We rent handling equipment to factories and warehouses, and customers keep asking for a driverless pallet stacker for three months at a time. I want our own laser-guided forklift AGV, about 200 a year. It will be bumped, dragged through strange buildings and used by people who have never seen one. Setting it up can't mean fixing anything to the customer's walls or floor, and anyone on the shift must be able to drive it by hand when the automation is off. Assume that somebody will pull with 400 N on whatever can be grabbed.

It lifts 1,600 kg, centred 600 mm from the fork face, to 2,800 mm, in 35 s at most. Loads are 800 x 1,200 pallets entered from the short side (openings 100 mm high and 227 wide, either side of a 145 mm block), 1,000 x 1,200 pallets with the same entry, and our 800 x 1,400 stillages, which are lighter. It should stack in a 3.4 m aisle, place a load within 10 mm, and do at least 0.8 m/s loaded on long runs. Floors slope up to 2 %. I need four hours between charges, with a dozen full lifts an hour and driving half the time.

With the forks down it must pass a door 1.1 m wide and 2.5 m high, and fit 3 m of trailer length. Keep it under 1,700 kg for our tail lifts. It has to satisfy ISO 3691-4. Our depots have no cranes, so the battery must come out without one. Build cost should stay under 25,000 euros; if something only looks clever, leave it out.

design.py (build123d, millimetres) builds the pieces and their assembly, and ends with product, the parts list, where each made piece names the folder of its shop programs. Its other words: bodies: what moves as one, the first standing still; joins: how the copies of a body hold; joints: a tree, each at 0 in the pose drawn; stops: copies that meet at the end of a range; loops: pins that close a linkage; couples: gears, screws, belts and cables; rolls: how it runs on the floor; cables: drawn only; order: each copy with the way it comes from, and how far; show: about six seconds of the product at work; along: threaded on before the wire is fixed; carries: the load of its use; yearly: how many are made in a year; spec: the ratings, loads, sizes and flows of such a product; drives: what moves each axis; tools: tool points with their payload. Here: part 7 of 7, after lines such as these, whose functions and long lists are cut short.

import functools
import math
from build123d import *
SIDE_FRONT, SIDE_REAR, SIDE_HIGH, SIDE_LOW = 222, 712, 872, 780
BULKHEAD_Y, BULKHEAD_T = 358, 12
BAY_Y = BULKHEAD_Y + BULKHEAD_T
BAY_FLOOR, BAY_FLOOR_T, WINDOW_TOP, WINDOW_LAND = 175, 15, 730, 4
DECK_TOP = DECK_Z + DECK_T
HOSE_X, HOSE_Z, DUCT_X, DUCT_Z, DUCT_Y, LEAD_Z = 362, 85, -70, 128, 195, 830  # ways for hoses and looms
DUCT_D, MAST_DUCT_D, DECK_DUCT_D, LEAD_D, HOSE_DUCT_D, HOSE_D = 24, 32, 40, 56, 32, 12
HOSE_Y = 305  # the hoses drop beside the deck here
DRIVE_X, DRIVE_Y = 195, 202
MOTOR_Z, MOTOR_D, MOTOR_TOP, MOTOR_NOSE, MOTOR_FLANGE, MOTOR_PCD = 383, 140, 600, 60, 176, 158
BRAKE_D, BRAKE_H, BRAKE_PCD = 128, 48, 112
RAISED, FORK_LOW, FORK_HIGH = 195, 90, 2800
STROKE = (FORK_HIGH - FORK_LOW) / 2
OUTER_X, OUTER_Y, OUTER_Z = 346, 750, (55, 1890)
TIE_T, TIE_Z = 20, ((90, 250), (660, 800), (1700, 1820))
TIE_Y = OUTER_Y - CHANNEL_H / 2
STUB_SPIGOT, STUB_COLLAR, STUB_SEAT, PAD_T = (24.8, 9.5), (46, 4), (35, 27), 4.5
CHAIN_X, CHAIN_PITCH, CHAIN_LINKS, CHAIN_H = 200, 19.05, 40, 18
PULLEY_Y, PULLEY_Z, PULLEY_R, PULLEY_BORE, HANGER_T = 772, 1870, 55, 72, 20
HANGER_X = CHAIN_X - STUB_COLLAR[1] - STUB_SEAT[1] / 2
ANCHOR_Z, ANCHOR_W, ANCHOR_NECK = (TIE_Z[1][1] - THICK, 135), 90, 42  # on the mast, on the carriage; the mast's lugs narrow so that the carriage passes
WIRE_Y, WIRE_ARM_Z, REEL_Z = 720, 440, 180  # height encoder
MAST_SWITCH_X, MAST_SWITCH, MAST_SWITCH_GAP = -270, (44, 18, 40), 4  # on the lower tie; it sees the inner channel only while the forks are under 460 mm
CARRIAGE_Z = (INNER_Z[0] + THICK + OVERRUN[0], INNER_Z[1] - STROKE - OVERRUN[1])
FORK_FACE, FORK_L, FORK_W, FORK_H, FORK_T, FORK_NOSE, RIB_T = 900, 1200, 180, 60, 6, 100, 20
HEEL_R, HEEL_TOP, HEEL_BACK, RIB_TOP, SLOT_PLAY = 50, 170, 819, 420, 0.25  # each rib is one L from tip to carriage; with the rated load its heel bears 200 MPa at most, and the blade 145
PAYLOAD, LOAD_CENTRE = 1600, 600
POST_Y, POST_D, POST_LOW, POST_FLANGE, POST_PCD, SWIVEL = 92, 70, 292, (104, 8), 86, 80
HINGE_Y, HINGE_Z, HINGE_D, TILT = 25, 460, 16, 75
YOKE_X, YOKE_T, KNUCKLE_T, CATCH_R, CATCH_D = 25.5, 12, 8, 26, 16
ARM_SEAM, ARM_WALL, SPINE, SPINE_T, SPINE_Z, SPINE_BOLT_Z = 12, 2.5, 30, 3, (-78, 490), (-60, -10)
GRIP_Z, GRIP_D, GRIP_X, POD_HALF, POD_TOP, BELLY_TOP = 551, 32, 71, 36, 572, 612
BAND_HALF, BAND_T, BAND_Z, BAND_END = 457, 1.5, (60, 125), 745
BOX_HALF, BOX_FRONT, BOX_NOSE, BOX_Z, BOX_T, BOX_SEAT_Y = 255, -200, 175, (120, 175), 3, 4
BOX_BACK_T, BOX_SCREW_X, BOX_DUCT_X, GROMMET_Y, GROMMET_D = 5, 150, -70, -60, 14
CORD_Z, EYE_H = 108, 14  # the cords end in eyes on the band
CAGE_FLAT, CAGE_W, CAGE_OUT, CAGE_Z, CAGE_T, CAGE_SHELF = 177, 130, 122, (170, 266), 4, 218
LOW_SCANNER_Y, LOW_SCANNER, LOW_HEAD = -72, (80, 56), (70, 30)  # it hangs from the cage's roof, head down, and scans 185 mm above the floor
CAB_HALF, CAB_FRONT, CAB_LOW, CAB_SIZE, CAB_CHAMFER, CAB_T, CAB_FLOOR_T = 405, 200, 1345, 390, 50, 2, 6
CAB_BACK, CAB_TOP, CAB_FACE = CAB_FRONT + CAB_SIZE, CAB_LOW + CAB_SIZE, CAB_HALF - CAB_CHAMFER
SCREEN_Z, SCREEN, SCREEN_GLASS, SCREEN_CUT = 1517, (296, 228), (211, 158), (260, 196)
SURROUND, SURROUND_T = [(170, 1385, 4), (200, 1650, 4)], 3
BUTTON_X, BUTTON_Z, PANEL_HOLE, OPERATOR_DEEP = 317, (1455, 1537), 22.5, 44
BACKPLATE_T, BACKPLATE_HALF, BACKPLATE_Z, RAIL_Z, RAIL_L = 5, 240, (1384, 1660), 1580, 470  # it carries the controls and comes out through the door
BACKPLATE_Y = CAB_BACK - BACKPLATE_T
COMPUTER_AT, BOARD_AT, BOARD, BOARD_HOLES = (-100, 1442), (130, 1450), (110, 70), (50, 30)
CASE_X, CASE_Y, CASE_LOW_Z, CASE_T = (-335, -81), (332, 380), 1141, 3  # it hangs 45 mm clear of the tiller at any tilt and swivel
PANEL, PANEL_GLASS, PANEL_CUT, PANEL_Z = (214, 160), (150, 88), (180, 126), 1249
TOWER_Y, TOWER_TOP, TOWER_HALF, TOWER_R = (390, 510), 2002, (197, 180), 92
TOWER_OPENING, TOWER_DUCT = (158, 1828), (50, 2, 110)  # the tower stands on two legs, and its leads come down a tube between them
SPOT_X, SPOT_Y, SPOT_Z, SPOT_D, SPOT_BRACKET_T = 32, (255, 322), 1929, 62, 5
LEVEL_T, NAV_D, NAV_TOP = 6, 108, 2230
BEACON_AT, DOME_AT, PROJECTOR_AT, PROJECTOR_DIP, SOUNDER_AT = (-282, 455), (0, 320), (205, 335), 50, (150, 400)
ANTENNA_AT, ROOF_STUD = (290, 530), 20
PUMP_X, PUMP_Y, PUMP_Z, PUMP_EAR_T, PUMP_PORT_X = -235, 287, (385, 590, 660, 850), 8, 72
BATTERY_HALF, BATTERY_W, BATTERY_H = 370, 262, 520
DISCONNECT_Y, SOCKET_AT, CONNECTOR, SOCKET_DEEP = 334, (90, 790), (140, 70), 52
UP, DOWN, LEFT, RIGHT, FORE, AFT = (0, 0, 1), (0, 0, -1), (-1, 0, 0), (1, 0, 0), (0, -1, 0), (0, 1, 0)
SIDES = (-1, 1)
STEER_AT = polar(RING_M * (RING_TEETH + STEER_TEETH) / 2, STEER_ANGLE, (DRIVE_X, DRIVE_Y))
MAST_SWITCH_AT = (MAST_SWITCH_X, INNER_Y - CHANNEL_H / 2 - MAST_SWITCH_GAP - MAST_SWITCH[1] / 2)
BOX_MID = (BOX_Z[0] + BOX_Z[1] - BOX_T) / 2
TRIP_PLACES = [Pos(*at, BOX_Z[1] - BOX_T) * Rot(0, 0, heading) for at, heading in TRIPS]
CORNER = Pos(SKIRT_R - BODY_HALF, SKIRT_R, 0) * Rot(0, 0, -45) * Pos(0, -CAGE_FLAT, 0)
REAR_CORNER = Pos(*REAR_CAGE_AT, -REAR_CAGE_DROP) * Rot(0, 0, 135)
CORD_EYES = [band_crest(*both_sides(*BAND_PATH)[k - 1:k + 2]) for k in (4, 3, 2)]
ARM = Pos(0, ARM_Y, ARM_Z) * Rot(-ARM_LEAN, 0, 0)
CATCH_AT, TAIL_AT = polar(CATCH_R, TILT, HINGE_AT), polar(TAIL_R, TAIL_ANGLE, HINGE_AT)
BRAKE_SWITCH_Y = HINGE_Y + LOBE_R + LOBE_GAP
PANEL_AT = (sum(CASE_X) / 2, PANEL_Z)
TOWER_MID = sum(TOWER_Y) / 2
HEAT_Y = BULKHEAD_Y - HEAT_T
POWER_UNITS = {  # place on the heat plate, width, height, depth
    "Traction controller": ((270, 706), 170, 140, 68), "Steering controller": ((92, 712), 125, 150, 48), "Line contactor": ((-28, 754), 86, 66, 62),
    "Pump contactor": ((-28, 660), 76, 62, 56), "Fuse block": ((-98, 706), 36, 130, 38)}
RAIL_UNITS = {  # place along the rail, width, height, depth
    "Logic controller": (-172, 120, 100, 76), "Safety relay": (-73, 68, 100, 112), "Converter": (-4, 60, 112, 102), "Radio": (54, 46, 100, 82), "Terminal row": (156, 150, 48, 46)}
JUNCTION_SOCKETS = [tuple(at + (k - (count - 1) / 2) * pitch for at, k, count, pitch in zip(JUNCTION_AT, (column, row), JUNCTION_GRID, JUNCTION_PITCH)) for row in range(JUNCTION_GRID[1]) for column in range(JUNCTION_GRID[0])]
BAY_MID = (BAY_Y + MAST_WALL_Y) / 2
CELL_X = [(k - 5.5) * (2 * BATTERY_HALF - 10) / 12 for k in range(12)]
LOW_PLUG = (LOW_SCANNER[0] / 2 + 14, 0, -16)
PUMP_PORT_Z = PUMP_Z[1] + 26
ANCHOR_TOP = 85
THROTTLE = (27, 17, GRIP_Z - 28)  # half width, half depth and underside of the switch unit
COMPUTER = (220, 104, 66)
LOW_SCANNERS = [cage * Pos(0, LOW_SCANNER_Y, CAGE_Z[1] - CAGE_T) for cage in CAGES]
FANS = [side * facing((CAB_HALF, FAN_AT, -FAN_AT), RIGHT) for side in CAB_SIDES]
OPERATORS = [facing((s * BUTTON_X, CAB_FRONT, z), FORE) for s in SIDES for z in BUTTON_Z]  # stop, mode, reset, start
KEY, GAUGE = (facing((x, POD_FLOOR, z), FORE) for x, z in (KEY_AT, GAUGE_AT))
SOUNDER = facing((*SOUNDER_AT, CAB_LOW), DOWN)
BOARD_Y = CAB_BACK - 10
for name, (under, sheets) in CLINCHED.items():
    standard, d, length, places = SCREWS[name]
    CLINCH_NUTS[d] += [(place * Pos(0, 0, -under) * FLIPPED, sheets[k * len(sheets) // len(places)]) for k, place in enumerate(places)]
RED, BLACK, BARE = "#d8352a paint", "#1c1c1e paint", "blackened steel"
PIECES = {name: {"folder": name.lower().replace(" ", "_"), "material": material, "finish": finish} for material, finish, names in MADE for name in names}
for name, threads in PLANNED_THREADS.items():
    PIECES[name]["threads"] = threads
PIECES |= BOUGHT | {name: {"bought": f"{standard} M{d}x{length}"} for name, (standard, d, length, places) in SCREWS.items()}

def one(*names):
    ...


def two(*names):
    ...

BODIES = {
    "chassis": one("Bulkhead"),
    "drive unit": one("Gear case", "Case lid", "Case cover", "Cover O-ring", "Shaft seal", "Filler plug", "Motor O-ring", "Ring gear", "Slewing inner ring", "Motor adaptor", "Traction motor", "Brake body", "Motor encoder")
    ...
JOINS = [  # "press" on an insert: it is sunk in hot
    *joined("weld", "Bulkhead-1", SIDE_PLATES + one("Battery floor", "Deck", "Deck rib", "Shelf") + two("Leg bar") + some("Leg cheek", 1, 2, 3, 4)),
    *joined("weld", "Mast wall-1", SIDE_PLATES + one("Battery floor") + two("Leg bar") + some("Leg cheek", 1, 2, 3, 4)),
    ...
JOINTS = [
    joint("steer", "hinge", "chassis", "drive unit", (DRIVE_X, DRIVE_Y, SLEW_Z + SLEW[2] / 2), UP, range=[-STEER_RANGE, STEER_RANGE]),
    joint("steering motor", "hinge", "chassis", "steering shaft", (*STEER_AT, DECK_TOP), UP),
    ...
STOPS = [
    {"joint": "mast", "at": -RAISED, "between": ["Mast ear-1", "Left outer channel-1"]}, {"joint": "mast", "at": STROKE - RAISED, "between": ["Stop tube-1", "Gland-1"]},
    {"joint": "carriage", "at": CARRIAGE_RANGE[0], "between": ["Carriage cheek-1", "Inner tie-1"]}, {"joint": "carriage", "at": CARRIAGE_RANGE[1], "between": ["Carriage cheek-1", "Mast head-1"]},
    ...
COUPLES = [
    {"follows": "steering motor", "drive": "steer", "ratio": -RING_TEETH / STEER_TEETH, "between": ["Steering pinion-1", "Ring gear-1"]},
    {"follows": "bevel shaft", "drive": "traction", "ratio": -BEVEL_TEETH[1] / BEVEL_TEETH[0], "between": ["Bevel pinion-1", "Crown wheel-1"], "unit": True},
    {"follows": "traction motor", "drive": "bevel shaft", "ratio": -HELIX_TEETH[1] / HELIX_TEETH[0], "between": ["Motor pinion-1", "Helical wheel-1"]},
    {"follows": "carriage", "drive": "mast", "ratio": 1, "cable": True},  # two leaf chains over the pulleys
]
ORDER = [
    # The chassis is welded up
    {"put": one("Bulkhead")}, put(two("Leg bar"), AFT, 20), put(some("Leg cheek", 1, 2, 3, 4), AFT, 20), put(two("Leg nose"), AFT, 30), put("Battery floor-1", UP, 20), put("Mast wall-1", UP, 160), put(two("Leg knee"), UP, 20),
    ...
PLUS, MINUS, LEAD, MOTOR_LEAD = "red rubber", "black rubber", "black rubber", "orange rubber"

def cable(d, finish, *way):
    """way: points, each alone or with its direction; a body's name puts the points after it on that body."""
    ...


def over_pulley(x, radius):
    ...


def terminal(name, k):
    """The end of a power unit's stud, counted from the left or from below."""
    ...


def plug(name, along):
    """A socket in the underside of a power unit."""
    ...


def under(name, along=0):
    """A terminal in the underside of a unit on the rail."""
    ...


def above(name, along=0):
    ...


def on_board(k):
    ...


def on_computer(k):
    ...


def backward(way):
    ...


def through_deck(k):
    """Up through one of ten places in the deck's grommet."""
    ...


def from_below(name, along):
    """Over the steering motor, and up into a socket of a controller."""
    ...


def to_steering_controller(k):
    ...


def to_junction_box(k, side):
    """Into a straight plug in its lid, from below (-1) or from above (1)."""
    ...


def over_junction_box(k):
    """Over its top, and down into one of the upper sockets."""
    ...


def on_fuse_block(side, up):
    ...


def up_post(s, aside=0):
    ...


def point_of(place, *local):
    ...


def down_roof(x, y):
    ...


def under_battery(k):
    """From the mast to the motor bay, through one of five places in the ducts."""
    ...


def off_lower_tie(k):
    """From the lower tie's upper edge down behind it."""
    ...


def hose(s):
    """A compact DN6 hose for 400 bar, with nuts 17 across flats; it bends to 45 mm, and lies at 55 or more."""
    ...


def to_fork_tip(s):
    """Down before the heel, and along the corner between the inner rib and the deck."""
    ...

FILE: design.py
POLE_Y, POLE_Z = BAY_MID - 75, BAY_FLOOR + BATTERY_H + 17
PUMP_PLUS, PUMP_MINUS = ((PUMP_X + 75, PUMP_Y + s * 18, PUMP_Z[3] - 50) for s in SIDES)
SENSOR_X = HANGER_T - HANGER_X + STUB_COLLAR[1] + STUB_SEAT[1] / 2
CABLES = [
    # Lift chains, hoses and cords
    *(cable(CHAIN_H, BARE, ((s * CHAIN_X, PULLEY_Y - PULLEY_R, ANCHOR_Z[0] + ANCHOR_TOP + CHAIN_LINKS * CHAIN_PITCH), UP), *over_pulley(s * CHAIN_X, PULLEY_R),
            ((s * CHAIN_X, PULLEY_Y + PULLEY_R, ANCHOR_Z[1] + ANCHOR_TOP + 2 * RAISED), DOWN)) for s in SIDES),
    cable(HOSE_D, LEAD, ((PUMP_X - PUMP_PORT_X, PUMP_Y + 30, PUMP_PORT_Z), LEFT), ((-HOSE_X, HOSE_Y + 10, PUMP_PORT_Z - 56), DOWN), *hose(-1)),
    cable(HOSE_D, LEAD, ((PUMP_X + PUMP_PORT_X, PUMP_Y + 30, PUMP_PORT_Z), RIGHT), ((-20, BULKHEAD_Y - 22, 576), RIGHT), ((44, BULKHEAD_Y - 18, 505), DOWN), ((118, BULKHEAD_Y - 12, 430), RIGHT),
          ((HOSE_X - 75, BULKHEAD_Y - 12, 430), RIGHT), *hose(1)),
    cable(1.5, "steel", ((0, WIRE_Y, REEL_Z + 59), UP), "carriage", ((0, WIRE_Y, WIRE_ARM_Z + 2 * RAISED + 8), UP)),
    *(cable(2, "steel", point_of(place, 0, -28, -26), point_of(eye, 0, 0, -BAND_T - EYE_H)) for place, eye in zip(TRIP_PLACES, CORD_EYES)),
    cable(6, LEAD, "door", ((178, CAB_FRONT - SURROUND_T, SURROUND[1][1] - 8), FORE), ((178, CAB_FRONT - 20, SURROUND[1][1] - 35), DOWN), ((166, CAB_FRONT - 18, CAB_LOW), DOWN)),  # the touchscreen's stylus
    # Power
    *(cable(14, finish, ((CELL_X[k], POLE_Y, POLE_Z), UP), (CELL_X[k] - s * 80, POLE_Y + 25, POLE_Z + 60), (SOCKET_AT[0] + s * 65, POLE_Y + 45, SOCKET_AT[1] + 12), ((SOCKET_AT[0] + s * 11, BAY_Y + SOCKET_DEEP, SOCKET_AT[1] + 19), FORE))
      for finish, k, s in ((PLUS, 0, -1), (MINUS, -1, 1))),
    cable(14, PLUS, ((SOCKET_AT[0] - 55, BAY_Y + 28, SOCKET_AT[1] + 10), LEFT), (DUCT_X + 45, BAY_Y + 35, LEAD_Z + 5), ((DUCT_X, BAY_Y - 6, LEAD_Z + 14), FORE), ((-38, DISCONNECT_Y - 8, LEAD_Z + 20), RIGHT)),

    cable(14, MINUS, ((SOCKET_AT[0] - 55, BAY_Y + 28, SOCKET_AT[1] - 10), LEFT), (DUCT_X + 35, BAY_Y + 40, LEAD_Z - 25), ((DUCT_X - 10, BAY_Y - 6, LEAD_Z - 10), FORE), (DUCT_X - 35, 315, LEAD_Z - 18), (PUMP_MINUS, LEFT)),
    cable(14, PLUS, ((-25, DISCONNECT_Y - 20, LEAD_Z), FORE), (-70, 262, 790), (terminal("Fuse block", 1), AFT)),
    cable(14, PLUS, (terminal("Fuse block", 0), FORE), (-72, 238, 725), (terminal("Line contactor", 0), AFT)),
    cable(12, PLUS, (terminal("Line contactor", 1), FORE), (30, 252, 790), (170, 245, 790), (terminal("Traction controller", 0), AFT)),
    cable(12, PLUS, (terminal("Line contactor", 1), FORE), (-10, 245, 720), (terminal("Pump contactor", 1), AFT)),
    cable(12, PLUS, (terminal("Pump contactor", 0), FORE), (-75, 232, 700), (-112, 250, 775), (PUMP_PLUS, LEFT)),
    cable(12, MINUS, (PUMP_MINUS, RIGHT), (-110, 285, 825), (-40, 240, 815), (190, 228, 805), (terminal("Traction controller", 1), AFT)),
    cable(5, PLUS, (terminal("Line contactor", 1), FORE), (-40, 270, 735), (-58, 312, 712), (on_fuse_block(1, 6), LEFT)),
    cable(5, PLUS, (on_fuse_block(1, -6), RIGHT), (-52, 308, 701), (20, 275, 715), (105, 268, 748), (terminal("Steering controller", 4), AFT)),
    cable(5, MINUS, (terminal("Traction controller", 1), FORE), (190, 265, 733), (terminal("Steering controller", 3), AFT)),
    cable(5, MINUS, (PUMP_MINUS, RIGHT), (-138, 325, 765), (on_fuse_block(-1, 28), RIGHT)),
    *(cable(4, PLUS, (plug("Fuse block", 10 * k), DOWN), (-70, 300 - 6 * k, 612), ((x, 296 - 6 * k, 610), RIGHT), *from_below(name, along))
      for k, (x, name, along) in enumerate(((-10, "Steering controller", -6), (130, "Traction controller", -40)))),  # logic rail
    cable(4, PLUS, (plug("Fuse block", -10), DOWN), (-102, 292, 605), *over_junction_box(17)),  # safe rail
    *(cable(8, MOTOR_LEAD, (terminal("Traction controller", k + 2), FORE), (DRIVE_X + 35 + 14 * k, DRIVE_Y + 5, 775), "drive unit", (DRIVE_X + 12 * (k - 1), DRIVE_Y + 15, 725),
            ((DRIVE_X + 18 * (k - 1), DRIVE_Y + 72, 660), DOWN), ((DRIVE_X + 18 * (k - 1), DRIVE_Y + 72, MOTOR_TOP - 10), DOWN)) for k in range(3)),
    # Under the hood
    cable(5, LEAD, ((POWER_UNITS["Traction controller"][0][0] - 40, HEAT_Y - 58, 720), FORE), (DRIVE_X + 30, DRIVE_Y + 30, 745), "drive unit", (DRIVE_X, DRIVE_Y, 715), ((DRIVE_X, DRIVE_Y, MOTOR_TOP + BRAKE_H + 24), DOWN)),
    cable(5, LEAD, "drive unit", ((DRIVE_X, DRIVE_Y - 45, MOTOR_TOP + BRAKE_H), UP), (DRIVE_X - 5, DRIVE_Y - 25, 715), "chassis", (DRIVE_X - 25, DRIVE_Y + 35, 735), ((DRIVE_X - 30, 288, 665), DOWN), (110, 288, 616), *over_junction_box(14)),  # brake
    cable(8, MOTOR_LEAD, (terminal("Steering controller", 1), FORE), (STEER_AT[0], STEER_AT[1], 700), ((*STEER_AT, DECK_TOP + 232), DOWN)),
    cable(5, LEAD, ((PUMP_X + 106, PUMP_Y - 20, PUMP_Z[1] + 42), RIGHT), (-104, 255, 620), *over_junction_box(16)),  # lowering valve
    cable(5, LEAD, ((PUMP_X - 90, PUMP_Y - 39, PUMP_Z[1] + 42), FORE), ((PUMP_X - 40, PUMP_Y - 82, PUMP_Z[1] + 52), RIGHT), (-135, 200, 615), *to_junction_box(12, 1)),  # blocking valve
    cable(5, LEAD, (plug("Pump contactor", 0), DOWN), (-34, 300, 596), *over_junction_box(13)),
    cable(5, LEAD, (plug("Line contactor", 20), DOWN), ((20, HEAT_Y - 22, 690), DOWN), ((20, HEAT_Y - 22, 630), DOWN), (10, 295, 594), *over_junction_box(10)),
    *(cable(5, LEAD, (point_of(place, 0, 0, -depth), AFT), (-135, 222, 690 + 12 * k), (on_fuse_block(-1, 20 * k - 16), RIGHT)) for k, (place, depth) in enumerate(((KEY, OPERATOR_DEEP), (GAUGE, 34)))),
    cable(5, LEAD, ((0, POST_Y + 24, POST_LOW - 20), AFT), (-30, 160, 278), *through_deck(7), (-30, 182, 440), *to_steering_controller(0)),
    cable(6, LEAD, "tiller", (point_of(ARM, 0, 0, THROTTLE[2]), DOWN), (point_of(ARM, 5, 4, SPINE_Z[1]), tuple(-ARM.z_axis.direction)), (point_of(ARM, 7.5, 8, SPINE_Z[1] - 40), tuple(-ARM.z_axis.direction)),
          (point_of(ARM, 7.5, 8, 20), tuple(-ARM.z_axis.direction)),
          (point_of(ARM, 7.5, 8, SPINE_Z[0]), tuple(-ARM.z_axis.direction)), (10, HINGE_Y + 22, HINGE_Z + 18), "tiller swivel", (9, POST_Y - 5, 480), (4, POST_Y + 40, 425), ((0, POST_Y + 78, 410), AFT),
          "chassis", (14, POST_Y + 112, 440), *to_steering_controller(1)),
    cable(4, LEAD, "tiller swivel", ((YOKE_X - 5, BRAKE_SWITCH_Y + 30, HINGE_Z), AFT), (11, POST_Y + 45, 425), ((5, POST_Y + 78, 413), AFT), "chassis", (22, POST_Y + 110, 445), *to_steering_controller(2)),
    # Bumper, low scanners and mast
    *(cable(5, LEAD, (point_of(place, 0, 48, -20), tuple(place.y_axis.direction)), (BOX_DUCT_X + 0.3 * (point_of(place, 0, 0, 0)[0] - BOX_DUCT_X), -40, BOX_MID), ((BOX_DUCT_X + 5 * (k - 1), 0, BOX_MID - 2), AFT),
            ((BOX_DUCT_X + 5 * (k - 1), 45, BOX_MID - 2), AFT), (DUCT_X, 150, 215), *through_deck(k + 4), *to_junction_box(k, -1)) for k, place in enumerate(TRIP_PLACES)),
    cable(6, LEAD, (point_of(LOW_SCANNERS[0], *LOW_PLUG), tuple(CORNER.x_axis.direction)), (point_of(CORNER, CAGE_W / 2 + 14, LOW_SCANNER_Y, CAGE_SHELF), DOWN), (-305, -66, 165), ((5 - BOX_HALF, GROMMET_Y, BOX_MID), RIGHT),
          ((18 - BOX_HALF, GROMMET_Y, BOX_MID), RIGHT), (BOX_DUCT_X - 40, -28, BOX_MID + 6), ((BOX_DUCT_X, 0, BOX_MID + 4), AFT), ((BOX_DUCT_X, 45, BOX_MID + 4), AFT), (DUCT_X, 150, 230), *through_deck(8), *to_junction_box(3, -1)),
    cable(6, LEAD, (point_of(LOW_SCANNERS[1], *LOW_PLUG), tuple(REAR_CORNER.x_axis.direction)), (point_of(REAR_CORNER, CAGE_W / 2 + 10, LOW_SCANNER_Y + 6, CAGE_Z[1] + 4), UP), ((404, 820, 275), FORE), ((410, OUTER_Y, 272), FORE),
          (392, SIDE_REAR + 10, 268), ((OUTER_X, TIE_Y - TIE_T / 2, 260), LEFT), ((DUCT_X + 30, TIE_Y - TIE_T / 2, 260), LEFT), *off_lower_tie(1), *through_deck(1), *to_junction_box(7, -1)),
    cable(5, LEAD, ((MAST_SWITCH_X + MAST_SWITCH[0] / 2, MAST_SWITCH_AT[1], 262), RIGHT), ((DUCT_X - 60, MAST_SWITCH_AT[1], 260), RIGHT), *off_lower_tie(2), *through_deck(9), *to_junction_box(6, -1)),
    cable(6, LEAD, ((-38, WIRE_Y, REEL_Z - 20), LEFT), (DUCT_X + 10, WIRE_Y, DUCT_Z + 14), *under_battery(0), *through_deck(0), (-20, 186, 440), *to_steering_controller(7)),
    *(cable(5, LEAD, *backward([*under_battery(k + 3), *through_deck(k + 2), *to_junction_box(k + 4, -1)]), (DUCT_X - 30, PULLEY_Y - 49, DUCT_Z + 20), ((SENSOR_X + 4 * s, PULLEY_Y - 49, 260), UP),
            *over_pulley(SENSOR_X + 4 * s, 49), ((SENSOR_X + 4 * s, PULLEY_Y + 49, CARRIAGE_Z[1] + 2 * RAISED - 100), DOWN), (s * 80 - 45, HEEL_BACK - 14, FORK_LOW + 2 * RAISED + 170), *to_fork_tip(s)) for k, s in enumerate(SIDES)),
    # Looms up the posts, and the cabinet
    cable(14, LEAD, ((POWER_UNITS["Fuse block"][0][0], HEAT_Y - 16, 756), UP), (-135, 335, 840), ((-300, 342, 850), LEFT), *up_post(-1), (-120, 440, 1470), (under("Converter"), UP)),
    *(cable(8, LEAD, *backward(from_below(name, along)), (60, 282 + k, 608), *over_junction_box(k)) for name, along, k in (("Steering controller", 45, 11), ("Traction controller", -60, 15))),
    *(cable(11, LEAD, *backward(to_junction_box(k, 1)[1:]), ((JUNCTION_SOCKETS[k][0], 186, 570), UP), ((JUNCTION_SOCKETS[k][0], 188, 760), UP), (100, 250 - 7 * s, 838), ((295, 340, 838 + 7 * s), RIGHT), *up_post(1, -6 * s), bend, (end, UP))
      for k, s, bend, end in ((18, 1, (60, 430, 1450), under("Safety relay", 20)), (19, -1, (245, 520, 1490), under("Terminal row", 60)))),
    cable(5, LEAD, (above("Logic controller", 45), UP), ((-110, BACKPLATE_Y - 70, RAIL_Z + 72), RIGHT), (above("Safety relay", -20), DOWN)),  # docking signal
    *(cable(6, LEAD, (above(name), UP), (RAIL_UNITS[name][0] + 25, BACKPLATE_Y - 62 + 7 * k, RAIL_Z + 78), (85, BACKPLATE_Y - 55 + 7 * k, RAIL_Z + 72), (above("Terminal row", 14 * k - 45), DOWN)) for k, name in enumerate(list(RAIL_UNITS)[:-1])),
    cable(8, LEAD, (under("Terminal row", -55), DOWN), ((BOARD_AT[0] - 45, BOARD_Y - 45, BOARD_AT[1] + 60), DOWN), ((BOARD_AT[0] - 45, BOARD_Y - 12, BOARD_AT[1] - 24), AFT)),
    cable(8, LEAD, (under("Logic controller", 50), DOWN), (-95, BACKPLATE_Y - 110, 1495), ((BOARD_AT[0] - 50, BOARD_Y - 75, BOARD_AT[1] - 26), RIGHT), ((BOARD_AT[0], BOARD_Y - 12, BOARD_AT[1] - 26), AFT)),
    cable(6, LEAD, (under("Logic controller"), DOWN), (-155, BACKPLATE_Y - 100, 1500), on_computer(0)),
    cable(6, LEAD, (under("Radio"), DOWN), (0, BACKPLATE_Y - 115, 1490), (-70, BACKPLATE_Y - 112, 1482), on_computer(2)),
    cable(6, LEAD, (under("Terminal row", -70), DOWN), (50, BACKPLATE_Y - 30, 1480), ((COMPUTER_AT[0] + COMPUTER[0] / 2 - 15, BACKPLATE_Y - 30, COMPUTER_AT[1]), LEFT)),
    cable(5, LEAD, *down_roof(*ANTENNA_AT), (200, 500, 1675), (85, 500, 1668), (above("Radio", 14), DOWN)),
    *(cable(5, LEAD, (point_of(place, 0, 0, -OPERATOR_DEEP), AFT), (point_of(place, 0, 0, 0)[0] * 0.6, 400 + 8 * k, 1480), (under(name, along)[0], under(name)[1] - 30, under(name)[2] - 26), (under(name, along), UP))
      for k, (place, name, along) in enumerate(zip(OPERATORS, ("Safety relay", "Safety relay", "Safety relay", "Logic controller"), (-24, -12, 0, -40)))),
    cable(8, LEAD, "door", ((-80, CAB_FRONT - SURROUND_T + 42, SCREEN_Z), AFT), (-180, CAB_FRONT + 70, SCREEN_Z - 50), "chassis", (-255, CAB_FRONT + 130, SCREEN_Z - 80), (-200, 440, 1500), on_computer(1)),
    cable(8, LEAD, ((PANEL_AT[0] + 60, CASE_Y[0] + 42, PANEL_Z - 20), AFT), (-85, CASE_Y[1] + 28, PANEL_Z - 12), ((0, SOUNDER_AT[1], CAB_LOW - 8), UP), ((0, SOUNDER_AT[1], CAB_LOW + 14), UP), (-50, 420, 1440), on_computer(4)),
    cable(8, LEAD, ((0, TOWER_MID, TOWER_TOP + LEVEL_T), DOWN), *down_roof(0, TOWER_MID + 5), (-70, 440, 1540), on_computer(3)),
    *(cable(4, LEAD, ((s * 15, SPOT_Y[1], SPOT_Z - 10), AFT), ((s * 2.5, TOWER_Y[0] - 25, SPOT_Z - 10), AFT), ((s * 2.5, TOWER_Y[0] + 5, SPOT_Z - 10), AFT), ((s * 8, TOWER_MID - 8, CAB_TOP + TOWER_DUCT[2]), DOWN),
            *down_roof(s * 8, TOWER_MID - 8), (70, 450, 1530), on_board(k)) for k, s in enumerate(SIDES)),
    *(cable(5, LEAD, *down_roof(x, y), (0.4 * x + 70, 410 + 8 * k, 1520), on_board(k)) for k, (x, y) in enumerate((BEACON_AT, DOME_AT, PROJECTOR_AT), 2)),
    cable(5, LEAD, (point_of(SOUNDER, 0, 0, -OPERATOR_DEEP), UP), (SOUNDER_AT[0] + 10, 480, 1480), on_board(5)),
    *(cable(4, LEAD, (point_of(fan, 37, 37, -32), (-s, 0, 0)), (s * 110 + 130, 440, 1490), on_board(k)) for k, (fan, s) in enumerate(zip(FANS, SIDES), 6)),
]

product = {
    "name": "Laser-guided forklift AGV",
    "yearly": 200,
    "pieces": PIECES,
    "bodies": BODIES,
    "joins": JOINS,
    "joints": JOINTS,
    "stops": STOPS,
    "loops": [{"between": ["spring rod", "tiller"], "at": [0, *TAIL_AT], "axis": list(RIGHT)}],
    "couples": COUPLES,
    "drives": [
        {"joint": "steer", "by": one("Steering motor", "Steering shaft"), "rated": 200, "peak": 400, "speed": 60},
        {"joint": "traction", "by": one("Traction motor", "Traction rotor"), "rated": 160, "peak": 400, "speed": 498, "brake": True},
        {"joint": "mast", "by": one("Cylinder barrel", "Ram"), "rated": 40000, "peak": 45000, "speed": 50, "brake": True},  # two rams of 40 bore at 160 and 180 bar; a check valve, not a brake, holds them
    ],
    "tools": [{"on": "Fork-1", "at": [0, FORK_FACE + LOAD_CENTRE, FORK_LOW + 2 * RAISED], "payload_kg": PAYLOAD}],
    "rolls": {"along": list(AFT), "wheels": [["traction", "Wheel tyre-1"], ["castor wheel", "Castor wheel-1"], *([f"load roller {k}", f"Load roller-{k}"] for k in range(1, 5))], "driven_by": "traction"},
    "carries": [{"on": two("Fork"), "newtons": round(PAYLOAD * 9.81)}],
    "cables": CABLES,
    "order": ORDER,
    "show": [
        {"move": {"mast": -RAISED}, "seconds": 0.8},
        {"move": {"traction": -250}, "seconds": 1.2},
        {"move": {"mast": STROKE - RAISED}, "seconds": 1.8},
        {"move": {"mast": 0, "traction": 0}, "seconds": 1.6},
        {"move": {"steer": 70, "tiller": 50}, "seconds": 0.8},
        {"move": {"steer": 0, "tiller": 0}, "seconds": 0.8},
    ],
    "spec": {"size": [920, 2500, 2200], "grams": 1500000, "volts": 24,
             "loads": [{"on": "Bow-1", "newtons": 400, "way": list(FORE), "at": list(point_of(ARM, 130, 0, GRIP_Z))}, *({"in": barrel, "bar": 180} for barrel in two("Cylinder barrel"))]},
}
